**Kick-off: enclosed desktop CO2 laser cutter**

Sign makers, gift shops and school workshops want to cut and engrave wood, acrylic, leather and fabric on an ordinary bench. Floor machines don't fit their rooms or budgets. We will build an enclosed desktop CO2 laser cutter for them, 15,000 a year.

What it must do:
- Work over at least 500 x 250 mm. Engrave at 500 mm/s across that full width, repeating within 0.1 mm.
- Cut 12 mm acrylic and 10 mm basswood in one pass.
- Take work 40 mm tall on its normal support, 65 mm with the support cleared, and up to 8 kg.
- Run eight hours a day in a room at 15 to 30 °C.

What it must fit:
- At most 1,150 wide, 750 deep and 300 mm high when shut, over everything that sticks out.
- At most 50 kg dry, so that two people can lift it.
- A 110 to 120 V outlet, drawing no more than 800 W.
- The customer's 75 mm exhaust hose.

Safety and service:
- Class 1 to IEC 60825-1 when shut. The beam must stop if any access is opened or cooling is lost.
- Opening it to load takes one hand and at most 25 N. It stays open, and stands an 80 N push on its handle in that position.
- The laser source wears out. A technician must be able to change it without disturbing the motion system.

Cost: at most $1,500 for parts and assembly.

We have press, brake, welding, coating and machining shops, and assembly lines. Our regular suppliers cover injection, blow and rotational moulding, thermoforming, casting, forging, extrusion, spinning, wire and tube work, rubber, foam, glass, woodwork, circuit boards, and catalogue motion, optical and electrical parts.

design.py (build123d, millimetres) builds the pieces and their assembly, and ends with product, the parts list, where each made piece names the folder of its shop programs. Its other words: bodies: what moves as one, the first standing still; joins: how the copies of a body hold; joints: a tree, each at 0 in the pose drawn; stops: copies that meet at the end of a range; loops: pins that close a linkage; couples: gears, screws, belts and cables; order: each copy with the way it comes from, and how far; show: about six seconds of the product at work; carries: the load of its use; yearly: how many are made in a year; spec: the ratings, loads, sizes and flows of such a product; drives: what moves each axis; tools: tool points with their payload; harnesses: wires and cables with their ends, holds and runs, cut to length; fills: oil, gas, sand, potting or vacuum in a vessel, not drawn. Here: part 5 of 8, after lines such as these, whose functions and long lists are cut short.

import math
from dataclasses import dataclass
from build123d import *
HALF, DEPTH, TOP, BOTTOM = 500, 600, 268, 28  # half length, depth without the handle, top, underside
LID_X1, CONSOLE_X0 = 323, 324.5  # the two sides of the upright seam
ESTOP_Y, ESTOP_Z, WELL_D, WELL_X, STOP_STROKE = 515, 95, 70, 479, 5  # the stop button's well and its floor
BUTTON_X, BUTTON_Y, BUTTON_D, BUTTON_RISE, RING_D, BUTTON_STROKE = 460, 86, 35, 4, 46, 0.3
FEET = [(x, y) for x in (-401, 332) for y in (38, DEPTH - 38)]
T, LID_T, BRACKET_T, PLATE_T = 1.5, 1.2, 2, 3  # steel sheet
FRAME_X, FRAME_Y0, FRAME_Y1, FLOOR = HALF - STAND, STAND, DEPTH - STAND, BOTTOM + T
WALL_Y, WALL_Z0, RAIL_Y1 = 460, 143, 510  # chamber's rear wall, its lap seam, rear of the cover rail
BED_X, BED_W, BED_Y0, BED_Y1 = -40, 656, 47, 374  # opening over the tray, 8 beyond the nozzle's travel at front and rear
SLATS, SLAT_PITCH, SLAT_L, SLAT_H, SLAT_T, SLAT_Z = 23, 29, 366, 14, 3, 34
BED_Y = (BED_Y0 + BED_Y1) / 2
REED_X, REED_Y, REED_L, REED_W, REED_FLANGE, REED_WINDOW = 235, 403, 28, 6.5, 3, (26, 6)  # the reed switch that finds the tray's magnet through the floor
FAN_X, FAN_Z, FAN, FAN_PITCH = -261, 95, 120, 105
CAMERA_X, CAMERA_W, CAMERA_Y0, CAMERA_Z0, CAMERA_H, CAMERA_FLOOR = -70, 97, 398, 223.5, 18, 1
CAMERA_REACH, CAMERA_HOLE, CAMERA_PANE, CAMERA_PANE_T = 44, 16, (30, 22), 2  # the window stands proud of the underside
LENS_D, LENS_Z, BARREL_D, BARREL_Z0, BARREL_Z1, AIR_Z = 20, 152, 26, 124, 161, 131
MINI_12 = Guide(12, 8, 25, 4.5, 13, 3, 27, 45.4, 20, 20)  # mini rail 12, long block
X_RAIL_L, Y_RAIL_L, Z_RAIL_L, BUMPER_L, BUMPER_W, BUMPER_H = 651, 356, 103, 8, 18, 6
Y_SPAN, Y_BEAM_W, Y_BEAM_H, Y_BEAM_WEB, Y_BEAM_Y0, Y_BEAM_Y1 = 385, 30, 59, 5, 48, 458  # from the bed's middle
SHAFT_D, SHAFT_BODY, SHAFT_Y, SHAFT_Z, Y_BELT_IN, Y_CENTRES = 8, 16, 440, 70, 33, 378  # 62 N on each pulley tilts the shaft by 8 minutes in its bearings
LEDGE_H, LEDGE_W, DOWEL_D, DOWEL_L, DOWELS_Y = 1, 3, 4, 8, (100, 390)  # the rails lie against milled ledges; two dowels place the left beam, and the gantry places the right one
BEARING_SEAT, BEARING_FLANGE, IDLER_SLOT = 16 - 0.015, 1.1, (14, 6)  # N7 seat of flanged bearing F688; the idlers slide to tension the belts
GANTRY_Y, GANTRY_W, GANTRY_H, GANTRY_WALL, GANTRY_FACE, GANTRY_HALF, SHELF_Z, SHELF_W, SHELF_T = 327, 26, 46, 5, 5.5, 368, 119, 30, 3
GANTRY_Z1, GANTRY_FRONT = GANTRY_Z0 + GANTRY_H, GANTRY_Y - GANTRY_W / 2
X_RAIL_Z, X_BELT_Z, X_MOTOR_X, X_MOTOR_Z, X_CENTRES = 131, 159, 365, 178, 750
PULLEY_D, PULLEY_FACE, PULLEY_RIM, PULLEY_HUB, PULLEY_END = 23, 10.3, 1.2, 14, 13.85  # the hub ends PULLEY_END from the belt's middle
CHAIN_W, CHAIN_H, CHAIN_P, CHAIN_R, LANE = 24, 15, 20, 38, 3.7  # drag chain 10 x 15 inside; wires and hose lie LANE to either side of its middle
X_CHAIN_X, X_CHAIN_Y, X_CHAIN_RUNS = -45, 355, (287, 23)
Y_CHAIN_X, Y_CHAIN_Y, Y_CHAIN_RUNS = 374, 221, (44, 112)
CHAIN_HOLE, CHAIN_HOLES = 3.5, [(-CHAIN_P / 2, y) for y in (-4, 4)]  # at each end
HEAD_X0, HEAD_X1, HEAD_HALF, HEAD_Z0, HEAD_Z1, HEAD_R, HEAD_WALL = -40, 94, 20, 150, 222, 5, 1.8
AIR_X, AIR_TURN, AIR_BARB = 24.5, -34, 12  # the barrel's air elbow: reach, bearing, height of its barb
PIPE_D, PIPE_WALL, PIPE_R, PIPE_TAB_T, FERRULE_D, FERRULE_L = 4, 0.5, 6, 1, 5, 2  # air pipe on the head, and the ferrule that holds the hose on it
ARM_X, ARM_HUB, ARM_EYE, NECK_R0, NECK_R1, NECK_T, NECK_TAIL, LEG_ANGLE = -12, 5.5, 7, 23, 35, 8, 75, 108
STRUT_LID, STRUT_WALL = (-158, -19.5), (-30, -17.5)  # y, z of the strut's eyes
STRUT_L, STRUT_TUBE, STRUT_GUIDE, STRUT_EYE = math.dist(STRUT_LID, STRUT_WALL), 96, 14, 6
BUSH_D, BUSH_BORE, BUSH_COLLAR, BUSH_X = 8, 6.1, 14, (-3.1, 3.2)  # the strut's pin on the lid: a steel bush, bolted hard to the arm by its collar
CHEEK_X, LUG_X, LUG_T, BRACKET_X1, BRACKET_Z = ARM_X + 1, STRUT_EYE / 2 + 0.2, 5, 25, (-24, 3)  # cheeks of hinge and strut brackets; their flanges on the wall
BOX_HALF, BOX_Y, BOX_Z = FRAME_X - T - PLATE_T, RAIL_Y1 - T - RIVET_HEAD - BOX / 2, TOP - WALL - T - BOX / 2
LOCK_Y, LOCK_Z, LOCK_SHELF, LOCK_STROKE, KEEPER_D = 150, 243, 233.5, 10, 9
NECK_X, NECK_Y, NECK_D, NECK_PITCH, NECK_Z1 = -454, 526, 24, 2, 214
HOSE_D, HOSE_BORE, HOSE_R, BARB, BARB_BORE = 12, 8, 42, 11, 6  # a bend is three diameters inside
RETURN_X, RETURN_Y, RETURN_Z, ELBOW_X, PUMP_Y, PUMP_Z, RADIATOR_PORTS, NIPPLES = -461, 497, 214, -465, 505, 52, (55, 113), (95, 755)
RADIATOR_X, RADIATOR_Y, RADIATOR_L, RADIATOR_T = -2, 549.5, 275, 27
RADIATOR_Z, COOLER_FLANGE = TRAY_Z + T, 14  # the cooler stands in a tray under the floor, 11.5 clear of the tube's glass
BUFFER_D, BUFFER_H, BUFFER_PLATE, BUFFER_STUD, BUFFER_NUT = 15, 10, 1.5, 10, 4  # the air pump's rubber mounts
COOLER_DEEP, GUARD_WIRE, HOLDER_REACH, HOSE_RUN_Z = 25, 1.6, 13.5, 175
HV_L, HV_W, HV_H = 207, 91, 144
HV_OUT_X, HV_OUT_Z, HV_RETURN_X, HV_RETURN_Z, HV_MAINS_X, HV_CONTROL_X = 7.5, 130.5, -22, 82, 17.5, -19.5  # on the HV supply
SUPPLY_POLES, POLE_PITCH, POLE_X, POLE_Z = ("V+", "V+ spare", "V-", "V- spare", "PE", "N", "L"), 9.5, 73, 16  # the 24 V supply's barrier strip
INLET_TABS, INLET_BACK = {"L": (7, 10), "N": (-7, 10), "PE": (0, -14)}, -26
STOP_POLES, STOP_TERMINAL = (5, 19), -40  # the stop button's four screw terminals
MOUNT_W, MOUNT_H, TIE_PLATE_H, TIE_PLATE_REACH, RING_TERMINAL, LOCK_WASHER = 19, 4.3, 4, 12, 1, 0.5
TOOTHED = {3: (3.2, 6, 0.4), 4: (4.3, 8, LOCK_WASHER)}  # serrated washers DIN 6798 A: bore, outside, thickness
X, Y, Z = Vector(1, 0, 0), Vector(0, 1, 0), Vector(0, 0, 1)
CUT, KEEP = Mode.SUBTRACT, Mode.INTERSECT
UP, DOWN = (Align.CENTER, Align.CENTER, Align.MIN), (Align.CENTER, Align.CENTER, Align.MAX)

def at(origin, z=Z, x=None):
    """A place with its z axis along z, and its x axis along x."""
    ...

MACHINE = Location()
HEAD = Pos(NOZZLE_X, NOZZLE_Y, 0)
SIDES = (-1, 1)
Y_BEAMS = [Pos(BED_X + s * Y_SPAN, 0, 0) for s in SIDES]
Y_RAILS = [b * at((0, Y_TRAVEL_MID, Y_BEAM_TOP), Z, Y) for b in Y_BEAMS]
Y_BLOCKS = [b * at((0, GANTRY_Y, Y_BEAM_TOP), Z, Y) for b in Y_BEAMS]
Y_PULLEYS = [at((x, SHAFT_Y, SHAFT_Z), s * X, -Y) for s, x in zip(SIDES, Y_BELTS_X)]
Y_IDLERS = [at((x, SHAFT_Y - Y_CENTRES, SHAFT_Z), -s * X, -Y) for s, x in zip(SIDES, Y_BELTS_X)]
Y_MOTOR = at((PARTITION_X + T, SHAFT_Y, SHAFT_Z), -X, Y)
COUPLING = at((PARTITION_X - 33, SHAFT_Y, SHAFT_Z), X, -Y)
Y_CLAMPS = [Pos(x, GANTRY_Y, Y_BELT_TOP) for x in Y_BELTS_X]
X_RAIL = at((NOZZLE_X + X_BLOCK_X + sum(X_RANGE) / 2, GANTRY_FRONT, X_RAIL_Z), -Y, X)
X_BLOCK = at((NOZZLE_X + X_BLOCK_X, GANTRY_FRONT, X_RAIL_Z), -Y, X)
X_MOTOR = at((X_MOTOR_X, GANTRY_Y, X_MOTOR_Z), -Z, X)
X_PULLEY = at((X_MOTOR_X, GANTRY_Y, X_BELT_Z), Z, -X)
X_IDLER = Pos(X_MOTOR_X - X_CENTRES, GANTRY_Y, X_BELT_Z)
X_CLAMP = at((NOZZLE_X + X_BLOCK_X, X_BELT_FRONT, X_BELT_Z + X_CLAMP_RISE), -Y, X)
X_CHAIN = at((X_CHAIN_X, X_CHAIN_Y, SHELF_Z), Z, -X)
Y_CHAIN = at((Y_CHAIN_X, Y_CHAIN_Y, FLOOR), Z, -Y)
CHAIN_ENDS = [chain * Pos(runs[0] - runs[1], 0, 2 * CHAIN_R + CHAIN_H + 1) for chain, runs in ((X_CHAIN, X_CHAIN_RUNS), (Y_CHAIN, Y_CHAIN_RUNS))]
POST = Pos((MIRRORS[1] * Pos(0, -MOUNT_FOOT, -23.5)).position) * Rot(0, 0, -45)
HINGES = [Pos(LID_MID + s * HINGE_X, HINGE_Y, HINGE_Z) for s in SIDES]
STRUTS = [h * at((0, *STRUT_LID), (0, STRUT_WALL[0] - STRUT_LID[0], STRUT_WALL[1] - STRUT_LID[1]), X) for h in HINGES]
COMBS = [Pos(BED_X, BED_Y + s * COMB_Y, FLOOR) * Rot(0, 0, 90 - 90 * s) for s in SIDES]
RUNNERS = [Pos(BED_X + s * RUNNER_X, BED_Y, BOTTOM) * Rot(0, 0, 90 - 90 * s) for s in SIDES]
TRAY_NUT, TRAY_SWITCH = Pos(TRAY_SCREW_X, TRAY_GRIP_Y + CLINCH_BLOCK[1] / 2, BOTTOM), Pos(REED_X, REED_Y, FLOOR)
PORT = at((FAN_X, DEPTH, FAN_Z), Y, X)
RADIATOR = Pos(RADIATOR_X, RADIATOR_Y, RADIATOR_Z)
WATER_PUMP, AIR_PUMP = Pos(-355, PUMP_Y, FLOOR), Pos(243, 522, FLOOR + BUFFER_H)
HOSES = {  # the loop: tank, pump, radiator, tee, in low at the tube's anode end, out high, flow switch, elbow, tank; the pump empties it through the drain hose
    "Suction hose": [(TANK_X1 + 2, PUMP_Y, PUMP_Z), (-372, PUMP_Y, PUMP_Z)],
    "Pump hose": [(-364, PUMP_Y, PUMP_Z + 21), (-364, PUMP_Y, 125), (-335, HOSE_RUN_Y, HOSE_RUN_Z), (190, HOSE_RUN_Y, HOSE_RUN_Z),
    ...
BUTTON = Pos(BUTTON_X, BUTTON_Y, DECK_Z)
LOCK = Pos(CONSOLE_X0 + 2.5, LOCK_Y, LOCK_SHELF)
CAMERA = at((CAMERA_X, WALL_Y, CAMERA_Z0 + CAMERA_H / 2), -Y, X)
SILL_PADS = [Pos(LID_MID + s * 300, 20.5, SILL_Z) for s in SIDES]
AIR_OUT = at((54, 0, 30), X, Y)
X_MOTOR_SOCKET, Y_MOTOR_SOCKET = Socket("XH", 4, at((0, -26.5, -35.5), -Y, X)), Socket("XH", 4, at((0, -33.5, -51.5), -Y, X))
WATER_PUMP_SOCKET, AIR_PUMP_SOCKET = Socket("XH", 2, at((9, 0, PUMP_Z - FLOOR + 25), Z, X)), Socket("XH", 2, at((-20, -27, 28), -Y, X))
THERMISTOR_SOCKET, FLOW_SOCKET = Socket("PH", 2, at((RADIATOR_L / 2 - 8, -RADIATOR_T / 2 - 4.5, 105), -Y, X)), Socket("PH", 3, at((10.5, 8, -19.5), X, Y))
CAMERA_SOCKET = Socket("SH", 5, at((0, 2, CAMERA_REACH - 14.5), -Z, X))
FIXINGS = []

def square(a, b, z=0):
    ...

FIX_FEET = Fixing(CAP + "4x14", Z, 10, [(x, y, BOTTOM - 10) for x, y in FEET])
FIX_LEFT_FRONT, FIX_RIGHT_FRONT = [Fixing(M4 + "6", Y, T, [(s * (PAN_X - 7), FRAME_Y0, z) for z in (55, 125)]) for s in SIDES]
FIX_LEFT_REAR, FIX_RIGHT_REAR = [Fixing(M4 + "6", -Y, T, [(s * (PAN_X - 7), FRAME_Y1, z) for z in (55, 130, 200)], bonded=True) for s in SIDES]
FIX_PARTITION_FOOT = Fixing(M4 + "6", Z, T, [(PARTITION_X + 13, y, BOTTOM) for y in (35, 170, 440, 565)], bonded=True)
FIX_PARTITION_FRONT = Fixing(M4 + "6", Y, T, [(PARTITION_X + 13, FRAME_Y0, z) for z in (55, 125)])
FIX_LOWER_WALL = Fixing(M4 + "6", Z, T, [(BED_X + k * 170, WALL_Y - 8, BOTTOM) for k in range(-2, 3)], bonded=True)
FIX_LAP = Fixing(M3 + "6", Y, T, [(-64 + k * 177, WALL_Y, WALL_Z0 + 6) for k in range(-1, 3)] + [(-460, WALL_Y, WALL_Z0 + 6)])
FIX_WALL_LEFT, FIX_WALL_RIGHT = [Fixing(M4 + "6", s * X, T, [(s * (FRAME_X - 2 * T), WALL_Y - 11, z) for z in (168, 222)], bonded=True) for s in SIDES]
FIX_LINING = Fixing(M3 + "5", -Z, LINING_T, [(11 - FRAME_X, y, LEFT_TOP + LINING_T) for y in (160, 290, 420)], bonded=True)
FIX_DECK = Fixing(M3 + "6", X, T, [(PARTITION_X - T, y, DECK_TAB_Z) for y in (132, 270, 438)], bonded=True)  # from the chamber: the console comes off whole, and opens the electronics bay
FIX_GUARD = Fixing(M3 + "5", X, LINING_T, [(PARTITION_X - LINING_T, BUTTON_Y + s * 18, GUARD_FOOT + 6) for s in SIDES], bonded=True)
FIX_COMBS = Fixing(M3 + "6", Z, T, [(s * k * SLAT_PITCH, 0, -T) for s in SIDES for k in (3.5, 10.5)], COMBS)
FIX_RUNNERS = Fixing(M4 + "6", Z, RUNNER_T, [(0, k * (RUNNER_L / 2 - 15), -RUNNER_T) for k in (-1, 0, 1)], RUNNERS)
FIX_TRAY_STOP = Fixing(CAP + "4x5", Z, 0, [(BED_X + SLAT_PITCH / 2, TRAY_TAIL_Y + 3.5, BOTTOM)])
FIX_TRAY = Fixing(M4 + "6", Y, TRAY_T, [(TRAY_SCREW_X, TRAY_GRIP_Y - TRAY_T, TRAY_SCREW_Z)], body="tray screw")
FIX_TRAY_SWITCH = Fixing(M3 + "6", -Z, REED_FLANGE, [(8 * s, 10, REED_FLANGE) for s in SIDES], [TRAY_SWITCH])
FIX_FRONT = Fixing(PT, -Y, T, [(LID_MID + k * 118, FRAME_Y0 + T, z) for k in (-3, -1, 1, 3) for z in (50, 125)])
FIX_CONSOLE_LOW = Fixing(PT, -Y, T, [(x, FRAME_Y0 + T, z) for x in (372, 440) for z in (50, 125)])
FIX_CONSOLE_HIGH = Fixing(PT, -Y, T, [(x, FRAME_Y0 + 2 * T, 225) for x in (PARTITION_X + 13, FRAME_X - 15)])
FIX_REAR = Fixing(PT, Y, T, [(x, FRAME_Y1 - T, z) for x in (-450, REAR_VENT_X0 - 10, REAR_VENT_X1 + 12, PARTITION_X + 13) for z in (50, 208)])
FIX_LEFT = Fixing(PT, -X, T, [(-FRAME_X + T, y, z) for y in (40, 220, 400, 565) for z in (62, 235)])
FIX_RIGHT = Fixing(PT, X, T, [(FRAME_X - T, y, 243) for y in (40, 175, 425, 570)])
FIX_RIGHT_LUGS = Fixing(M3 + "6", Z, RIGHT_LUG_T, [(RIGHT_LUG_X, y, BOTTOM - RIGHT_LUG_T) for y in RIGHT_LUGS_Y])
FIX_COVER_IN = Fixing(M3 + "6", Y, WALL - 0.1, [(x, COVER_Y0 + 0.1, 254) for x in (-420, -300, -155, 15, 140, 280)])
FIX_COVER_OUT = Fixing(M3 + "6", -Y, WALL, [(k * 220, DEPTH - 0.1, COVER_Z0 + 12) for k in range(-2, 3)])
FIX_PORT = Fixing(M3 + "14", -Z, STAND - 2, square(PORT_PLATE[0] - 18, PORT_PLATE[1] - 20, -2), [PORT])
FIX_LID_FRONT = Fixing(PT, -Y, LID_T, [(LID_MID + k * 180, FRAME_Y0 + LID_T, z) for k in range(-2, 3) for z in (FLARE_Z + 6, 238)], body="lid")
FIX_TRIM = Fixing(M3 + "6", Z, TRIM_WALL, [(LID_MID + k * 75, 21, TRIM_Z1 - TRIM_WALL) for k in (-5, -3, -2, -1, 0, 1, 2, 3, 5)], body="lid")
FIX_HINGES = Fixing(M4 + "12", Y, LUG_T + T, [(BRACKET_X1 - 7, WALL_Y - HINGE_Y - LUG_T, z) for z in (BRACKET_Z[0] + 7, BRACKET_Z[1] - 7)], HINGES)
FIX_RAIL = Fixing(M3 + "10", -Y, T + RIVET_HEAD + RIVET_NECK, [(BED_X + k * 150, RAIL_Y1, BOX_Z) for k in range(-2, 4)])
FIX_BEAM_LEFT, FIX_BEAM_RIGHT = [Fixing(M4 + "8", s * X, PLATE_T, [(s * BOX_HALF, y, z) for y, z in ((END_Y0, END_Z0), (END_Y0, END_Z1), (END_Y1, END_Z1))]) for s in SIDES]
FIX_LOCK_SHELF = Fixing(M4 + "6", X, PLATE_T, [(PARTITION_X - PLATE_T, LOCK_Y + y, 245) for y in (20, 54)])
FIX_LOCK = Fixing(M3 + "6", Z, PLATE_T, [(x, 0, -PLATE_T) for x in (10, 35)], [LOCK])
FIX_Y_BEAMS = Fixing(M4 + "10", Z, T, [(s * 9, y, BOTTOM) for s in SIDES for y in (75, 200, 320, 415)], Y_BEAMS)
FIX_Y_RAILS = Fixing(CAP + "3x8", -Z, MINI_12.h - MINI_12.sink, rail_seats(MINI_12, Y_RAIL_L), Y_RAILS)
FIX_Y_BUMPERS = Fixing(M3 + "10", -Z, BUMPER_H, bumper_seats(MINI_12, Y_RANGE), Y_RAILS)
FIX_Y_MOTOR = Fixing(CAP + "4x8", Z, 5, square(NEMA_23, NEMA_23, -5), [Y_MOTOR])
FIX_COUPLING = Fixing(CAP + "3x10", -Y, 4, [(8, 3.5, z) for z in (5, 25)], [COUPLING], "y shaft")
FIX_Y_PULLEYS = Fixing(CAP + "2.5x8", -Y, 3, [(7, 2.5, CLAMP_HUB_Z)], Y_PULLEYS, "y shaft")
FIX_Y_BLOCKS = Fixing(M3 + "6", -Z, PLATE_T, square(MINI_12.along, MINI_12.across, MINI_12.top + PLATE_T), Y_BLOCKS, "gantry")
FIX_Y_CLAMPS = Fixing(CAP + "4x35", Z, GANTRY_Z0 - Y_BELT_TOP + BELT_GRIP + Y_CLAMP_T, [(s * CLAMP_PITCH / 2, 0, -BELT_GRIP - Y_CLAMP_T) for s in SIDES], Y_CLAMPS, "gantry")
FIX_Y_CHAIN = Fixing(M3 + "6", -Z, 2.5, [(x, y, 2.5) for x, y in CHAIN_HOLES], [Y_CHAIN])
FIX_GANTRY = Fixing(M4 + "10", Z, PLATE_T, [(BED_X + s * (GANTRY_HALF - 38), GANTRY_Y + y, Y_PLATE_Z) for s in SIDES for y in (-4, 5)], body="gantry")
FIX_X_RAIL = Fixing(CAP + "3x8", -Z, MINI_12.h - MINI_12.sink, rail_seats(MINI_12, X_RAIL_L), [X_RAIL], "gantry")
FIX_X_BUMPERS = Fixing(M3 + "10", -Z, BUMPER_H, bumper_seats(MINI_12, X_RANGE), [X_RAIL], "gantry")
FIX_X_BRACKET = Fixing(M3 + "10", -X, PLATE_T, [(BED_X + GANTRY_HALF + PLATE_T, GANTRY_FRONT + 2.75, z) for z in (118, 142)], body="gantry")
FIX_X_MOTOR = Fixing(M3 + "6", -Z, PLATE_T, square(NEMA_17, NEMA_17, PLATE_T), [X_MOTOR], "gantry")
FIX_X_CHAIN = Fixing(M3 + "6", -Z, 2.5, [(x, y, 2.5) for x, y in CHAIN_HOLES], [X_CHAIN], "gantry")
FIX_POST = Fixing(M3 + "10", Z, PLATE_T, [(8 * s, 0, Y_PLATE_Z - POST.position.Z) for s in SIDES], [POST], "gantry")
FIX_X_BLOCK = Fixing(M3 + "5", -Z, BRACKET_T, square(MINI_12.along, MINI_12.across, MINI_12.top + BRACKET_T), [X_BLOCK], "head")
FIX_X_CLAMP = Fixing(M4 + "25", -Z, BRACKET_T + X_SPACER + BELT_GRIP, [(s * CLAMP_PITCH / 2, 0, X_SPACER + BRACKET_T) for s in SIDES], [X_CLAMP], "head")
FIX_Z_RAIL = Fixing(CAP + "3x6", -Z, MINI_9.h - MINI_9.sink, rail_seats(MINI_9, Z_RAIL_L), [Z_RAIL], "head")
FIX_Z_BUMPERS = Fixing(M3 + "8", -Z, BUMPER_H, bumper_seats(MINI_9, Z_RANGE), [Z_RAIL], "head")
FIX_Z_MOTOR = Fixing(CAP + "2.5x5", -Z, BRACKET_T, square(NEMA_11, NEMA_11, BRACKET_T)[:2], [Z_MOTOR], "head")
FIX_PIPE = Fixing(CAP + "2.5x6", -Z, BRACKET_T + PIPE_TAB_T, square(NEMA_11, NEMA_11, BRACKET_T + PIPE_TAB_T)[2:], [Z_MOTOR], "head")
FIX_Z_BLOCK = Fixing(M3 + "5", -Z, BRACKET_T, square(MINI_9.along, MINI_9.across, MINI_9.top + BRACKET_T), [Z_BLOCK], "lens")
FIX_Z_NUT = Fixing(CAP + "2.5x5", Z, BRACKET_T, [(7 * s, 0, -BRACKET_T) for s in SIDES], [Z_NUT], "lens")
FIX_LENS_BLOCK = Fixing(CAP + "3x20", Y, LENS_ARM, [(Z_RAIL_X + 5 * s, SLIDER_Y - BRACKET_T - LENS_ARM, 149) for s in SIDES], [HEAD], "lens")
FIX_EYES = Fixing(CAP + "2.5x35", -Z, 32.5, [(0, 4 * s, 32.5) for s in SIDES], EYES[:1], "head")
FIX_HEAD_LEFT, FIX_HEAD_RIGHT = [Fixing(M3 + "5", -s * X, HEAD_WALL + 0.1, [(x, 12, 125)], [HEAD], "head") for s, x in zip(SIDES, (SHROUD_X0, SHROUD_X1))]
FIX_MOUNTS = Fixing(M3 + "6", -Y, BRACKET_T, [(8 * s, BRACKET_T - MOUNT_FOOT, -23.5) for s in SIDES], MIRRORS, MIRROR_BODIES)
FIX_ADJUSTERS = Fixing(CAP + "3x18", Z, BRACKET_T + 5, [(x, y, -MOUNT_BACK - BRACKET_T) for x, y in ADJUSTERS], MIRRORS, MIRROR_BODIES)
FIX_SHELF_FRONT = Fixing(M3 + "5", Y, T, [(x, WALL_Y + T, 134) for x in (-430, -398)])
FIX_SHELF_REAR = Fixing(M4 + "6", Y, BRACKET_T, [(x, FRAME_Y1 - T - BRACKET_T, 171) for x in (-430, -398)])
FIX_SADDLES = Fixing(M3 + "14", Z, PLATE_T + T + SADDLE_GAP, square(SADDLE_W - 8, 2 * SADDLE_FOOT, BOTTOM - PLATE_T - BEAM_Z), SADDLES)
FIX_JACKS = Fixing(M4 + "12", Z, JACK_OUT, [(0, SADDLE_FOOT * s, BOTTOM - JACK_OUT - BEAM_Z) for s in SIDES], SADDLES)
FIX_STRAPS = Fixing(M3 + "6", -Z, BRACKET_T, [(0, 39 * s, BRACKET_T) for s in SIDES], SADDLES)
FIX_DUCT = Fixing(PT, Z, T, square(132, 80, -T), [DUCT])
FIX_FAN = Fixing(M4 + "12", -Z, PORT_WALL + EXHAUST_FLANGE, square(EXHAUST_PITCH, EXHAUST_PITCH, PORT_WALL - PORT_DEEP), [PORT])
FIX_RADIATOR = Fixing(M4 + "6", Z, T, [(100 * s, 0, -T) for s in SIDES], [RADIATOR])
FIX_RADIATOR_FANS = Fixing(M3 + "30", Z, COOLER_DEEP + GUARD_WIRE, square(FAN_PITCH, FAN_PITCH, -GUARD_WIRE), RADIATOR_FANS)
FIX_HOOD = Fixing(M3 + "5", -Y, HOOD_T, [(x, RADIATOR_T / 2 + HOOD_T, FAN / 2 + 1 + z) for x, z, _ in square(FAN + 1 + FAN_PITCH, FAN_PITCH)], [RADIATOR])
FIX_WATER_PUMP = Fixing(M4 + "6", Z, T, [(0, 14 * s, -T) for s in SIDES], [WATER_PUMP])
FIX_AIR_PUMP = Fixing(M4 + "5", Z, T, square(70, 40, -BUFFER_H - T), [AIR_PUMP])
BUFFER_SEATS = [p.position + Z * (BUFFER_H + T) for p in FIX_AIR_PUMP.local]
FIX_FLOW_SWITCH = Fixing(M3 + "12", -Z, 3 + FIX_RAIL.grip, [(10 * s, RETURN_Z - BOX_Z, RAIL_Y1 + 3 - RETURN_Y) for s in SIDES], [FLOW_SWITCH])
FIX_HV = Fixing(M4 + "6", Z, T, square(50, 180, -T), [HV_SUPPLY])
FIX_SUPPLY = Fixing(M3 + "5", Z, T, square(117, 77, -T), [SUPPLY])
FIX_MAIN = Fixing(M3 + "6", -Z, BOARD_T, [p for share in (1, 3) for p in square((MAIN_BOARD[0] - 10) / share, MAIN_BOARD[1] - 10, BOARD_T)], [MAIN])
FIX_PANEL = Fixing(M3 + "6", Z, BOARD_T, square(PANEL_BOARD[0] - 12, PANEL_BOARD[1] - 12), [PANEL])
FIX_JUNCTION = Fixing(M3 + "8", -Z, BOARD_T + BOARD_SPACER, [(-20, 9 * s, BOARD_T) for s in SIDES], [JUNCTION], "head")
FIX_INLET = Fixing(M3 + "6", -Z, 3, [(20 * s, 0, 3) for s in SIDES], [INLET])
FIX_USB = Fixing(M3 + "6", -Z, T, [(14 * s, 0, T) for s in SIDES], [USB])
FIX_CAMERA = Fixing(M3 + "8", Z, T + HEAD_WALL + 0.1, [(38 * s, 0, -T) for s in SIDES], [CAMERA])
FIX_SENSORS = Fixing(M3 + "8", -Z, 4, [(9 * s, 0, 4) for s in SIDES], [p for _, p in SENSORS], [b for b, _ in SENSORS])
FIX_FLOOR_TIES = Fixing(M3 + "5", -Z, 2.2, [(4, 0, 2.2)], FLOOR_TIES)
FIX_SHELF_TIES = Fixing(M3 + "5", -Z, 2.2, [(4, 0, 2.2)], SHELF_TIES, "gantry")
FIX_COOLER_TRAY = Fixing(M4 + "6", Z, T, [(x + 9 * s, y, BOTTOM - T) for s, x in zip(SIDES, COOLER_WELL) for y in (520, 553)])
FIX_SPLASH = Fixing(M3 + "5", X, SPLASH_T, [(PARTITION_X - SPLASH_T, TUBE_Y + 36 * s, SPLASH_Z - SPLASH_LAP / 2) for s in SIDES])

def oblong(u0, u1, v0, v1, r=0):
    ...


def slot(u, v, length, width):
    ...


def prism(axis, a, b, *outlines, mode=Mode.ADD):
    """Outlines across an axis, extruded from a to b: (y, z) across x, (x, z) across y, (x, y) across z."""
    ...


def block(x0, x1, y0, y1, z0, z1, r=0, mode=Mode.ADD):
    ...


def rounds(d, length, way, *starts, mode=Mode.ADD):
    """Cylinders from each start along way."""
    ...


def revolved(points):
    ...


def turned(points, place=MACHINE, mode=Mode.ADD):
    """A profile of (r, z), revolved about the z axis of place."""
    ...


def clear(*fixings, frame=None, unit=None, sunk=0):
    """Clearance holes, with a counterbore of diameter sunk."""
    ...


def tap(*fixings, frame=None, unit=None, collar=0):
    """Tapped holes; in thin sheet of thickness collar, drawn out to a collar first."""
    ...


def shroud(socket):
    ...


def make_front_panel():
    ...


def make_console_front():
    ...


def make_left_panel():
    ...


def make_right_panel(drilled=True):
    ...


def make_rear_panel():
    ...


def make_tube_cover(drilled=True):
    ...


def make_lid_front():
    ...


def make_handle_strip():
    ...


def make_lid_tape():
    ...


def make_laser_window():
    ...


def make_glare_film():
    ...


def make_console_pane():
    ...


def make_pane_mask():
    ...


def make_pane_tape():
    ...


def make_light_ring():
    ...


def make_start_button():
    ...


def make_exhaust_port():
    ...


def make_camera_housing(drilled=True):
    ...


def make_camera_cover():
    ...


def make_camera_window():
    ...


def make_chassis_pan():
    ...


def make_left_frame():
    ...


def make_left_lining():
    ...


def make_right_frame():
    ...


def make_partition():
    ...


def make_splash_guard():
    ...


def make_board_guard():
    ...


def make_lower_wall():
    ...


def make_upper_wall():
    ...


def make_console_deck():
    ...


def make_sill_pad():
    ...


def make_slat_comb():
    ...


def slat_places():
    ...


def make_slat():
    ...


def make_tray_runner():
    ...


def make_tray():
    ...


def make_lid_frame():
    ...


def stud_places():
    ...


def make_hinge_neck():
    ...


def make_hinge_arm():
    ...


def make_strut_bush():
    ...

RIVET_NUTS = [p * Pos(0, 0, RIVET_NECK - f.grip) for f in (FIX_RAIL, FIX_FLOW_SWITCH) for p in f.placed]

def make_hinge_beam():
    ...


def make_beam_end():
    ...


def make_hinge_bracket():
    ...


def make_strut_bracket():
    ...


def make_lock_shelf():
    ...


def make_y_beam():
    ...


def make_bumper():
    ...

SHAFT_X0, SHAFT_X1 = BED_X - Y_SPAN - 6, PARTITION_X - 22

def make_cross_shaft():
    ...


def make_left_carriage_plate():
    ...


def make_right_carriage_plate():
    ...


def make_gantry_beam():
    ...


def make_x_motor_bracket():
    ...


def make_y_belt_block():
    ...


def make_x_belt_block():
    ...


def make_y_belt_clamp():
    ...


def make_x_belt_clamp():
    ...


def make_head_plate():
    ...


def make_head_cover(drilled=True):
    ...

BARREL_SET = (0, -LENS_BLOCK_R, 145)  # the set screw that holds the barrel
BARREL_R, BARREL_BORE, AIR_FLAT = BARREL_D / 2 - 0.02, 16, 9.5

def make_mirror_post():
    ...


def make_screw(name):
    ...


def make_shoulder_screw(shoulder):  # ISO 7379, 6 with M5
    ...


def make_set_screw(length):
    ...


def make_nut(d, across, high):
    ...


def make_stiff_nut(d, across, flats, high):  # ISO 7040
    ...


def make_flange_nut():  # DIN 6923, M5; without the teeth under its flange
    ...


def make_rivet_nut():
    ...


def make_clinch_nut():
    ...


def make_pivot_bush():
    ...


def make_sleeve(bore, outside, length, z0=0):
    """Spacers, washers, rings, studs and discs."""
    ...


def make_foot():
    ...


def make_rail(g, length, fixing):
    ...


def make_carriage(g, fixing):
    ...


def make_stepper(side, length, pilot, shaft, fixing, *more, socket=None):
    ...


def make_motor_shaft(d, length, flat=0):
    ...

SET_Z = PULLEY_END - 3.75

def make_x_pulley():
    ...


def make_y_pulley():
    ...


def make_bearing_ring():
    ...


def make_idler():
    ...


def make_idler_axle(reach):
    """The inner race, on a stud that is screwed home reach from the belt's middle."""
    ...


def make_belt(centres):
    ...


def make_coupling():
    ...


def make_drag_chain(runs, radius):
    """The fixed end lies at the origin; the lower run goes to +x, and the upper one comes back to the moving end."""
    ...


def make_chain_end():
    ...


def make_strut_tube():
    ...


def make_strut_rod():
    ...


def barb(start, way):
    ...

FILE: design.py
def make_tank_cap():
    with BuildPart() as cap:
        turned([(0, 0), (NECK_D / 2, 0), (NECK_D / 2, -14), (NECK_D / 2 + 3, -14), (NECK_D / 2 + 3, 2.5, 1.5), (0, 2.5)])
        with Locations((0, 0, -11)), PolarLocations(NECK_D / 2 + 3.6, 16):  # flutes
            Cylinder(1.5, 14, align=UP, mode=CUT)
    return cap.part


def make_water_pump():
    z = PUMP_Z - FLOOR
    with BuildPart() as pump:
        block(-12, 12, -19, 19, 0, 10, 2)
        rounds(40, 34, X, (-17, 0, z))
        rounds(12, 21, Z, (-9, 0, z))
        turned([(0, 0), (15, 0, 2), (15, 10, 2), (4, 10), (4, 6, 2), (0, 6)], at((-14, 0, z), X), CUT)  # the impeller's chamber: in at the eye, out at the rim
        rounds(BARB_BORE, 11, Z, (-9, 0, z + 10), mode=CUT)
        barb((-17, 0, z), -X)
        barb((-9, 0, z + 21), Z)
        tap(FIX_WATER_PUMP)
        shroud(WATER_PUMP_SOCKET)
    return pump.part


def make_radiator():
    l, t, high, wall, header = RADIATOR_L / 2, RADIATOR_T / 2, FAN + 2, 1.5, 18
    bays, pitch, flat, fins = 10, 9.6, 2, 40
    tubes, step = [high / 2 + (k - bays / 2) * pitch for k in range(bays + 1)], 2 * (l - header) / fins
    baffle = (high - pitch) / 2
    with BuildPart() as core:  # two passes: the water goes out through the lower flat tubes and comes back through the upper ones
        block(-l, l, -t, t, 0, high, 2)
        prism("y", wall - t, t - wall, oblong(wall - l, header - l - wall, wall, high - wall),
              *[oblong(l - header + wall, l - wall, *span) for span in ((wall, baffle - wall / 2), (baffle + wall / 2, high - wall))], mode=CUT)
        prism("x", header / 2 - l, l - header / 2, *[oblong(2 - t, t - 2, z - flat / 2 + 0.3, z + flat / 2 - 0.3) for z in tubes[1:-1]], mode=CUT)
        for z in RADIATOR_PORTS:
            barb((l, 0, z - RADIATOR_Z), X)
        shroud(THERMISTOR_SOCKET)
        tap(FIX_RADIATOR, FIX_HOOD)
        tap(FIX_RADIATOR_FANS, frame=RADIATOR)
        prism("y", -t, t, *[oblong(header - l + k * step + 0.2, header - l + (k + 1) * step - 0.2, z + flat / 2, z + pitch - flat / 2) for z in tubes[:-1] for k in range(fins)], mode=CUT)
    return core.part


def make_flow_switch():
    back, top = RAIL_Y1 - RETURN_Y, RETURN_Z - BOX_Z - 6
    with BuildPart() as switch:  # a paddle wheel under a lid with six screws, and its Hall pick-up, whose pulses keep the laser's relay in
        rounds(37, back + 14, Z, (0, 0, -11))
        prism("z", -11, back + 3, *[oblong(18 * s, 25 * s, -20, 20) for s in SIDES], mode=CUT)
        with Locations((0, 0, -11)), PolarLocations(18.5, 6, 30):
            Cylinder(3, 12, align=UP)
            Cylinder(2, 1.3, align=DOWN)
        block(-15, 15, top, -8, back, back + 3, 3)
        block(-6, 6, -6, 14, -24, -11, 2)
        for s in SIDES:
            barb((18 * s, 0, 0), s * X)
        rounds(30, 16, Z, (0, 0, -8), mode=CUT)
        clear(FIX_FLOW_SWITCH)
        shroud(FLOW_SOCKET)
    return switch.part


def make_air_pump():
    with BuildPart() as pump:
        block(-45, 45, -28, 28, 0, 8, 5)
        rounds(44, 52, X, (-44, 0, 28))  # motor
        block(8, 42, -24, 24, 8, 60, 5)  # diaphragm head
        rounds(5, 2, Z, *[Vector(25, 0, 60) + p for p in square(24, 38)])  # its screws
        turned([(0, 0), (4, 0), (4, 4), (9, 4), (9, 20, 2), (0, 20)], at((25, -24, 46), -Y))  # intake filter
        turned(oblong(1.5, 2.2, -12, 0), AIR_OUT)
        shroud(AIR_PUMP_SOCKET)
        rounds(4, BUFFER_STUD + 2, Z, *BUFFER_SEATS, mode=CUT)
    return pump.part


def make_buffer_rubber():
    with BuildPart() as rubber:
        rounds(BUFFER_D, BUFFER_H - 2 * BUFFER_PLATE, Z, (0, 0, BUFFER_PLATE - BUFFER_H))
        rounds(6.2, BUFFER_NUT + 1, Z, (0, 0, -BUFFER_H), mode=CUT)
    return rubber.part


def make_buffer_stud():
    with BuildPart() as plate:
        rounds(BUFFER_D - 0.6, BUFFER_PLATE, -Z, (0, 0, 0))
        rounds(4, BUFFER_STUD, Z, (0, 0, 0))
    return plate.part


def make_buffer_nut():
    with BuildPart() as plate:
        rounds(BUFFER_D - 0.6, BUFFER_PLATE, Z, (0, 0, -BUFFER_H))
        rounds(6.2, BUFFER_NUT + 1, Z, (0, 0, -BUFFER_H))
        rounds(4, BUFFER_NUT, Z, (0, 0, -BUFFER_H), mode=CUT)
    return plate.part


def make_air_elbow():
    with BuildPart() as elbow:  # M5 to a barb
        rounds(5, 4, -X, (BARREL_D / 2, 0, 0))
        rounds(7, AIR_X - BARREL_D / 2 - 3, X, (BARREL_D / 2, 0, 0))
        block(AIR_X - 4, AIR_X + 2.7, -2.7, 2.7, -2.7, 3, 1.5)
        rounds(PIPE_D, AIR_BARB, Z, (AIR_X, 0, 0))
        rounds(2.5, AIR_X, X, (0, 0, 0), mode=CUT)
        rounds(2.8, AIR_BARB + 1.5, Z, (AIR_X, 0, -1.5), mode=CUT)
    return elbow.part


def make_fan_frame(size, deep, pitch, socket, flange=0):
    """With a flange, the corners are open between the two flanges."""
    with BuildPart() as frame:
        block(-size / 2, size / 2, -size / 2, size / 2, 0, deep, 5)
        if flange:
            turned(oblong(size / 2 - 0.2, size, flange, deep - flange), mode=CUT)
        rounds(size - 4, deep, Z, (0, 0, 0), mode=CUT)
        rounds(size / 3 + 4, 4, -Z, (0, 0, deep))
        with Locations((0, 0, deep - 1.5)), PolarLocations(size / 3, 4, 45):
            Box(0.35 * size, 4, 3)
        rounds(10, deep - 8, -Z, (0, 0, deep))  # bearing tube
        rounds(4.3, deep, Z, *square(pitch, pitch), mode=CUT)
        shroud(socket)
    return frame.part


def make_fan_guard():
    w, reach = GUARD_WIRE, FAN_PITCH / math.sqrt(2)
    with BuildPart() as guard:  # rings of wire, welded to two spokes with flattened eyes
        for way in (X + Y, X - Y):
            rounds(w - 0.1, 2 * reach - 6, way, way.normalized() * (3 - reach) - Z * w / 2)
        rounds(7.5, w, -Z, *square(FAN_PITCH, FAN_PITCH))
        rounds(3.6, w, -Z, *square(FAN_PITCH, FAN_PITCH), mode=CUT)
        add([Pos(0, 0, 0.4 - 1.5 * w) * Solid.make_torus(FAN / 2 - 3 - 6.5 * k, w / 2) for k in range(8)])
    return guard.part


def make_hose_holder():
    r, reach = HOSE_D / 2, HOLDER_REACH
    with BuildPart() as holder:
        block(-MOUNT_W / 2, MOUNT_W / 2, -MOUNT_W / 2, MOUNT_W / 2, 0, 1.5, 1.5)
        block(-4, 4, -1.5, 1.5, 1.5, reach - r)
        rounds(HOSE_D + 3, 8, X, (-4, 0, reach))
        rounds(HOSE_D, 8, X, (-4, 0, reach), mode=CUT)
        prism("x", -4, 4, [(0, reach), (10, reach + 8), (-10, reach + 8)], mode=CUT)
    return holder.part


def make_fan_rotor(size, deep, blades):
    high = deep - 8
    with BuildPart() as rotor:
        with Locations((0, 0, 2 + high / 2)), PolarLocations(size / 3 - 2, blades):
            Box(size / 3, 1.4, high / 0.75, rotation=(40, 0, 0))
        rounds(size - 8, high, Z, (0, 0, 2), mode=KEEP)
        rounds(size / 3 + 6, high + 1, Z, (0, 0, 2))
        rounds(10.1, deep, Z, (0, 0, 7.9), mode=CUT)
    return rotor.part


# ================================================================ bought: electrics
HV_TERMINALS = [(HV_MAINS_X, 3, 7.62), (HV_CONTROL_X, 4, 3.81)]  # place, poles and pitch of its screw terminals
POLES_Y = {name: (k - 3) * POLE_PITCH for k, name in enumerate(SUPPLY_POLES)}
STRIP_END = len(SUPPLY_POLES) * POLE_PITCH / 2 + 0.5

def make_hv_supply():
    with BuildPart() as supply:
        block(-HV_W / 2, HV_W / 2, -HV_L / 2, HV_L / 2, 3, HV_H, 2)
        rounds(16, 3, Z, *[(p.position.X, p.position.Y, 0) for p in FIX_HV.local])  # feet
        turned(oblong(16, 38, -3, 0), at((HV_W / 2, 30, HV_H / 2), X), CUT)  # its fan, behind the side vent
        with Locations(at((HV_W / 2 - 3, 30, HV_H / 2), X)):
            add([revolved(oblong(r, r + 1.5, 0, 3)) for r in (20, 26, 32)])
        prism("x", HV_W / 2 - 1, HV_W / 2, *[slot(-85 + 8 * k, HV_H / 2, 3.5, 70) for k in range(9)], mode=CUT)  # louvres
        rounds(12, 8, Y, (HV_OUT_X, HV_L / 2, HV_OUT_Z))  # outlets of the anode lead and of the return
        rounds(7, 3, Y, (HV_RETURN_X, HV_L / 2, HV_RETURN_Z))
        block(-32, 32, -HV_L / 2, 12 - HV_L / 2, HV_H - 16, HV_H, mode=CUT)
        for x, poles, pitch in HV_TERMINALS:
            block(x - poles * pitch / 2, x + poles * pitch / 2, -HV_L / 2, 10 - HV_L / 2, HV_H - 16, HV_H)
            rounds(0.6 * pitch, 8, -Z, *[(x + (k - (poles - 1) / 2) * pitch, 5 - HV_L / 2, HV_H) for k in range(poles)], mode=CUT)
        tap(FIX_HV)
    return supply.part


def make_supply():
    with BuildPart() as supply:
        block(-79.5, 79.5, -48.5, 48.5, 0, 30)
        block(62.5, 79.5, -47, 47, POLE_Z, 30, mode=CUT)
        prism("z", POLE_Z, POLE_Z + 8, *[oblong(62.5, 79.5, (k - 3.5) * POLE_PITCH - 0.5, (k - 3.5) * POLE_PITCH + 0.5) for k in range(len(SUPPLY_POLES) + 1)])  # barriers
        prism("x", 62.5, 79.5, *[oblong(s * STRIP_END, s * (STRIP_END + 0.5), POLE_Z + 6, POLE_Z + 8) for s in SIDES])  # beads for the cover
        for y in POLES_Y.values():  # terminal screws
            turned([(0, 0), (1.75, 0), (1.75, 2), (3.5, 2), (3.5, 4.2, 1.2), (0, 4.2)], Pos(POLE_X, y, POLE_Z))
        prism("z", 29, 30, *[slot(-65 + 10 * k, 20 * s, 4, 30) for k in range(12) for s in SIDES], mode=CUT)
        tap(FIX_SUPPLY)
    return supply.part


def make_terminal_cover():
    half = [(0.55, 8), (0.55, 6), (0.05, 6), (0.65, 3.5), (1.55, 3.5), (1.55, 9)]
    with BuildPart() as cover:
        prism("x", 63, 79.5, [(s * (STRIP_END + y), POLE_Z + z) for s in SIDES for y, z in half[::s]])
    return cover.part


def make_stop_body():
    with BuildPart() as body:
        turned([(0, -13), (11, -13), (11, 0), (14.75, 0), (14.75, 7), (9.15, 7), (9.15, -6), (0, -6)])
    return body.part


def make_stop_head():
    rise, skirt = HALF - WELL_X + 1, STOP_STROKE + 0.5
    with BuildPart() as head:
        turned([(0, STOP_STROKE - 6), (9, STOP_STROKE - 6), (9, 7 + skirt), (15, 7 + skirt), (15, skirt), (19, skirt), (19, rise - 9), (20, rise - 8), (20, rise, 3), (0, rise)])
    return head.part


def make_stop_contacts():
    with BuildPart() as contacts:
        block(-15, 15, -15, 15, -19, -13, 2)
        prism("z", -47, -19, *[oblong(s * 0.2, s * 10, -19, 19) for s in SIDES])
        for s in SIDES:
            rounds(3.6, 8, -s * Y, *[(k * STOP_POLES[0], s * STOP_POLES[1], STOP_TERMINAL) for k in SIDES], mode=CUT)
    return contacts.part


def make_inlet():
    with BuildPart() as inlet:  # IEC 60320 C14
        prism("z", 0, 3, [(15.5, -25.75, 2), (15.5, -10), (25, 0, 5), (15.5, 10), (15.5, 25.75, 2), (-15.5, 25.75, 2), (-15.5, 10), (-25, 0, 5), (-15.5, -10), (-15.5, -25.75, 2)])
        block(-13.5, 13.5, -23.5, 23.5, INLET_BACK, 0, 2)
        prism("z", INLET_BACK - 7, INLET_BACK, *[oblong(x - 0.4, x + 0.4, y - 2.4, y + 2.4) for x, y in INLET_TABS.values()])
        prism("z", -13, 3, [(-12, -22), (12, -22), (12, -10), (7, -5.5), (-7, -5.5), (-12, -10)], mode=CUT)
        prism("z", -13, -1, *[oblong(x - 1, x + 1, y - 2, y + 2) for x, y in ((-7, -15.5), (7, -15.5), (0, -11.5))])
        block(-10, 10, 8, 20, -6, 3, mode=CUT)
        rounds(2, 12, Y, (0, 8, 2))
        clear(FIX_INLET)
    return inlet.part


def make_rocker():
    with BuildPart() as rocker:
        prism("y", 8.1, 19.9, [(-9, -1), (9, -1), (9, 7), (0, 4.5), (-9, 4)])
        rounds(2.1, 12, Y, (0, 8, 2), mode=CUT)
    return rocker.part


def make_socket():
    with BuildPart() as socket:
        turned([(0, -9), (6, -9), (6, 0), (7.5, 0), (7.5, 2), (6, 2), (6, 10), (4.8, 10), (4.8, 1), (0, 1)])
    return socket.part


def make_usb_socket():
    with BuildPart() as socket:
        block(-18, 18, -5, 5, -7, 0, 4)
        block(-8, 8, -5, 5, -22, -7, 2)
        prism("z", -7, 0, slot(0, 0, 8.6, 2.8), mode=CUT)
        tap(FIX_USB)
    return socket.part


def make_lock_body():
    with BuildPart() as body:
        block(0, 45, -10, 10, 0, 18, 1)
        block(2, 43, -8.5, 8.5, 6.5, 18, mode=CUT)  # open frame round the coil
        rounds(15, 41, X, (2, 0, LOCK_Z - LOCK_SHELF))
        rounds(6.1, 30, X, (0, 0, LOCK_Z - LOCK_SHELF), mode=CUT)
        tap(FIX_LOCK)
    return body.part


def make_sensor():
    with BuildPart() as sensor:
        block(-13, 13, -5, 5, 0, 6, 1)
        clear(FIX_SENSORS, sunk=6.2)
    return sensor.part


def make_reed_switch():
    with BuildPart() as switch:
        block(-REED_L / 2, REED_L / 2, -REED_W / 2, REED_W / 2, 0, REED_W, 1)
        block(-REED_L / 2, REED_L / 2, 0, 19 - REED_W / 2, 0, REED_FLANGE, 1)
        clear(FIX_TRAY_SWITCH)
    return switch.part


def make_eye(deep, socket):
    with BuildPart() as eye:
        block(-6.5, 6.5, -7, 7, 0, deep, 1)
        rounds(8, 3, -Y, (0, -7, deep / 2))
        shroud(socket)
        rounds(2.7, deep, Z, *[(0, p.position.Y, 0) for p in FIX_EYES.local], mode=CUT)
    return eye.part


def make_camera():
    z, roof = CAMERA_REACH, CAMERA_H / 2 - HEAD_WALL
    with BuildPart() as camera:
        block(-12, 12, roof - 8, roof, z - 12, z + 12)
        rounds(12, 6, -Y, (0, roof - 8, z))
        shroud(CAMERA_SOCKET)
    return camera.part


def make_slab(length, width, high):
    with BuildPart() as slab:
        block(-length / 2, length / 2, -width / 2, width / 2, 0, high)
    return slab.part


def make_grommet(hole, bore, flange):
    with BuildPart() as grommet:  # its cone is pushed through the sheet
        turned([(bore / 2, 2, 0.5), (bore / 2, -T - 2, 0.5), (hole / 2, -T - 2), (hole / 2 + 1.2, -T), (hole / 2, -T), (hole / 2, 0), (flange / 2, 0), (flange / 2, 2, 0.8)])
    return grommet.part


def make_tie_mount():
    with BuildPart() as mount:
        block(-MOUNT_W / 2, MOUNT_W / 2, -MOUNT_W / 2, MOUNT_W / 2, 0, 1.5, 1.5)
        block(-5, 5, -3, 3, 1.5, MOUNT_H)
        block(-2.2, 2.2, -3, 3, 1.5, 3.1, mode=CUT)
    return mount.part


def make_tie_plate():
    tip = TIE_PLATE_REACH + 4
    with BuildPart() as plate:  # a tooth for the wires, and one for the hose
        block(0, 8, -7.5, 7.5, 0, TIE_PLATE_H)
        for y in (-LANE, LANE):
            block(8, tip, y - 1.6, y + 1.6, 2, TIE_PLATE_H)
            block(tip - 1.5, tip, y - 2.6, y + 2.6, 0, TIE_PLATE_H)
        clear(FIX_FLOOR_TIES, sunk=6.2)
    return plate.part


def make_tact_switch():
    with BuildPart() as switch:
        block(-3, 3, -3, 3, 0, 3.5)
        rounds(3.6, 1.5 + BUTTON_STROKE, -Z, (0, 0, 3.5), mode=CUT)
    return switch.part


# ================================================================ assembly
IDLER_REACH = Y_BELT_IN - Y_BEAM_WEB / 2
SHOULDERS = {"Hinge screw": NECK_T + 2, "Strut foot screw": STRUT_EYE / 2 + LUG_X}
STRUT_PINS, STRUT_FEET = [h * at((0, *STRUT_LID), X) for h in HINGES], [h * at((-STRUT_EYE / 2, *STRUT_WALL), -X) for h in HINGES]
STRUT_NUTS = [h * at((ARM_X, *STRUT_LID), -X) for h in HINGES]
BUFFERS = [AIR_PUMP * Pos(p) for p in BUFFER_SEATS]
BEARINGS = [p * Pos(0, 0, IDLER_REACH - BEARING_FLANGE) for p in Y_PULLEYS]
BUMPERS = [rail * Pos(p.position.X, 0, 0) for f in (FIX_Y_BUMPERS, FIX_X_BUMPERS, FIX_Z_BUMPERS) for rail in f.units for p in f.local]
HOSE_ENDS = [at(a, Vector(b) - Vector(a)) for path in HOSES.values() for a, b in (path[:2], path[:-3:-1])]


def copies(shape, places):
    return [place * shape for place in places]


def screws(name):
    return copies(make_screw(name), [p for f in FIXINGS if f.screw == name for p in f.placed])


def bond_washers(d):
    return copies(make_sleeve(*TOOTHED[d], -TOOTHED[d][2]), [p for f in FIXINGS if f.washers and f.d == d for p in f.placed])


if __name__ == "__main__":
    assembly = Compound(children=[
        make_chassis_pan(),  # Chassis pan-1
        make_left_frame(),  # Left frame-1
        make_left_lining(),  # Left lining-1
        make_right_frame(),  # Right frame-1
        make_partition(),  # Partition-1
        make_board_guard(),  # Board guard-1
        make_splash_guard(),  # Splash guard-1
        make_lower_wall(),  # Lower wall-1
        make_upper_wall(),  # Upper wall-1
        make_console_deck(),  # Console deck-1
        *copies(make_foot(), [Pos(x, y, 0) for x, y in FEET]),  # Foot
        make_front_panel(),  # Front panel-1
        make_console_front(),  # Console front-1
        make_left_panel(),  # Left panel-1
        make_right_panel(),  # Right panel-1
        make_rear_panel(),  # Rear panel-1
        make_tube_cover(),  # Tube cover-1
        make_console_pane(),  # Console pane-1
        make_pane_mask(),  # Pane mask-1
        *copies(make_pane_tape(), [Pos(x, 0, 0) for x in (CONSOLE_X0 + 9, HALF - 10)]),  # Pane tape
        BUTTON * make_light_ring(),  # Light ring-1
        BUTTON * make_start_button(),  # Start button-1
        PORT * make_exhaust_port(),  # Exhaust port-1
        CAMERA * make_camera_housing(),  # Camera housing-1
        CAMERA * make_camera_cover(),  # Camera cover-1
        CAMERA * make_camera_window(),  # Camera window-1
        *copies(make_nut(3, 5.5, 2.4), [p * at((0, 0, -FIX_CAMERA.grip), -Z) for p in FIX_CAMERA.placed]),  # Nut M3
        *copies(make_slat_comb(), COMBS),  # Slat comb
        *copies(make_slat(), [Pos(BED_X + x, BED_Y, SLAT_Z) for x in slat_places()]),  # Slat
        *copies(make_tray_runner(), RUNNERS),  # Tray runner
        make_tray(),  # Tray-1
        TRAY_NUT * make_clinch_nut(),  # Tray nut-1
        TRAY_SWITCH * make_reed_switch(),  # Tray switch-1
        make_lid_frame(),  # Lid frame-1
        make_lid_tape(),  # Lid tape-1
        make_glare_film(),  # Glare film-1
        make_laser_window(),  # Laser window-1
        make_lid_front(),  # Lid front-1
        make_handle_strip(),  # Handle strip-1
        *copies(make_sleeve(0, 4, 10), stud_places()),  # Lid stud
        *copies(make_nut(4, 7, 3.2), [p * Pos(0, 0, LID_T + PLATE_T) for p in stud_places()]),  # Nut M4
        *copies(make_hinge_arm(), HINGES),  # Hinge arm
        *copies(make_hinge_neck(), HINGES),  # Hinge neck
        make_hinge_beam(),  # Hinge beam-1
        *copies(make_rivet_nut(), RIVET_NUTS),  # Rivet nut
        *copies(make_beam_end(), [Pos(-2 * BOX_HALF - PLATE_T, 0, 0), MACHINE]),  # Beam end
        *copies(make_hinge_bracket(), HINGES),  # Hinge bracket
        *copies(make_pivot_bush(), [h * at((ARM_X + (s - 1) * NECK_T / 2, 0, 0), s * X) for h in HINGES for s in SIDES]),  # Pivot bush
        *copies(make_shoulder_screw(SHOULDERS["Hinge screw"]), [h * at((CHEEK_X - SHOULDERS["Hinge screw"], 0, 0), -X) for h in HINGES]),  # Hinge screw
        *copies(make_stiff_nut(5, 8, 4.7, 6.2), [h * at((CHEEK_X + PLATE_T, 0, 0), X, Y) for h in HINGES]),  # Hinge nut
        *copies(make_strut_bracket(), HINGES),  # Strut bracket
        *copies(make_strut_tube(), STRUTS),  # Strut tube
        *copies(make_strut_rod(), STRUTS),  # Strut rod
        *copies(make_strut_bush(), STRUT_PINS),  # Strut bush
        *copies(make_screw("ISO7380 M6x25"), [p * Pos(0, 0, BUSH_X[1]) for p in STRUT_PINS]),  # Strut screw
        *copies(make_stiff_nut(6, 10, 5.2, 7), STRUT_NUTS),  # Strut nut
        *copies(make_shoulder_screw(SHOULDERS["Strut foot screw"]), STRUT_FEET),  # Strut foot screw
        *copies(make_nut(5, 8, 2.7), [h * at((LUG_X + LUG_T, *STRUT_WALL), X, Z) for h in HINGES]),  # Lock nut M5
        *copies(make_sill_pad(), SILL_PADS),  # Sill pad
        make_lock_shelf(),  # Lock shelf-1
        LOCK * make_lock_body(),  # Lock solenoid-1
        LOCK * at((0, 0, LOCK_Z - LOCK_SHELF), X) * make_sleeve(0, 6, 30),  # Lock bolt-1
        *copies(make_y_beam(), Y_BEAMS),  # Y beam
        *copies(make_sleeve(0, DOWEL_D, DOWEL_L), [Y_BEAMS[0] * Pos(0, y, FLOOR - 2.5) for y in DOWELS_Y]),  # Dowel
        *copies(make_rail(MINI_12, Y_RAIL_L, FIX_Y_RAILS), Y_RAILS),  # Y rail
        *copies(make_carriage(MINI_12, FIX_Y_BLOCKS), Y_BLOCKS),  # Y carriage
        *copies(make_bumper(), BUMPERS),  # Bumper
        at((SHAFT_X0, SHAFT_Y, SHAFT_Z), X, -Y) * make_cross_shaft(),  # Cross shaft-1
        *copies(make_bearing_ring(), BEARINGS),  # Bearing outer ring
        *copies(make_sleeve(SHAFT_D, 10.6, 5), BEARINGS),  # Bearing inner ring
        *copies(make_sleeve(8.1, 10.4, IDLER_REACH - BEARING_FLANGE - PULLEY_END), [p * Pos(0, 0, PULLEY_END) for p in Y_PULLEYS]),  # Shaft spacer
        *copies(make_y_pulley(), Y_PULLEYS),  # Y pulley
        HEAD * at((0, -BARREL_R - 4, BARREL_SET[2]), -Y) * make_set_screw(4),  # Set screw M3x4-1
        *copies(make_idler(), Y_IDLERS),  # Y idler
        *copies(make_idler_axle(IDLER_REACH), Y_IDLERS),  # Y idler axle

        *copies(make_flange_nut(), [p * at((0, 0, -IDLER_REACH - Y_BEAM_WEB), -Z) for p in Y_IDLERS] + [X_IDLER * at((0, 0, GANTRY_Z1 - GANTRY_WALL - X_BELT_Z), -Z)]),  # Nut M5
        *copies(make_belt(Y_CENTRES), Y_PULLEYS),  # Y belt
        COUPLING * make_coupling(),  # Coupling-1
        Y_MOTOR * make_stepper(56.4, 56, 38.1, 8, FIX_Y_MOTOR, socket=Y_MOTOR_SOCKET),  # Y motor-1
        Y_MOTOR * make_motor_shaft(8, 21),  # Y motor shaft-1
        Y_CHAIN * make_drag_chain(Y_CHAIN_RUNS, CHAIN_R),  # Y chain-1
        make_left_carriage_plate(),  # Left carriage plate-1
        make_right_carriage_plate(),  # Right carriage plate-1
        *copies(make_y_belt_block(), Y_CLAMPS),  # Y belt block
        *copies(make_y_belt_clamp(), Y_CLAMPS),  # Y belt clamp
        make_gantry_beam(),  # Gantry beam-1
        X_RAIL * make_rail(MINI_12, X_RAIL_L, FIX_X_RAIL),  # X rail-1
        X_BLOCK * make_carriage(MINI_12, FIX_X_BLOCK),  # X carriage-1
        make_x_motor_bracket(),  # X motor bracket-1
        X_MOTOR * make_stepper(42.3, 40, 22, 5, FIX_X_MOTOR, socket=X_MOTOR_SOCKET),  # X motor-1
        X_MOTOR * make_motor_shaft(5, 24, 18),  # X motor shaft-1
        X_PULLEY * make_x_pulley(),  # X pulley-1
        X_PULLEY * at((7, 0, SET_Z), X) * make_set_screw(5),  # Set screw M3x5-1
        X_IDLER * make_idler(),  # X idler-1
        X_IDLER * make_idler_axle(X_BELT_Z - GANTRY_Z1),  # X idler axle-1
        X_PULLEY * make_belt(X_CENTRES),  # X belt-1
        X_CHAIN * make_drag_chain(X_CHAIN_RUNS, CHAIN_R),  # X chain-1
        *copies(make_chain_end(), CHAIN_ENDS),  # Chain end
        *copies(make_nut(3, 5.5, 2.4), [p * Pos(x, y, t) for p, t in zip(CHAIN_ENDS, (BRACKET_T, PLATE_T)) for x, y in CHAIN_HOLES]),  # Chain nut
        POST * make_mirror_post(),  # Mirror post-1
        HEAD * make_head_plate(),  # Head plate-1
        HEAD * make_head_cover(),  # Head cover-1
        X_CLAMP * make_x_belt_block(),  # X belt block-1
        X_CLAMP * make_x_belt_clamp(),  # X belt clamp-1
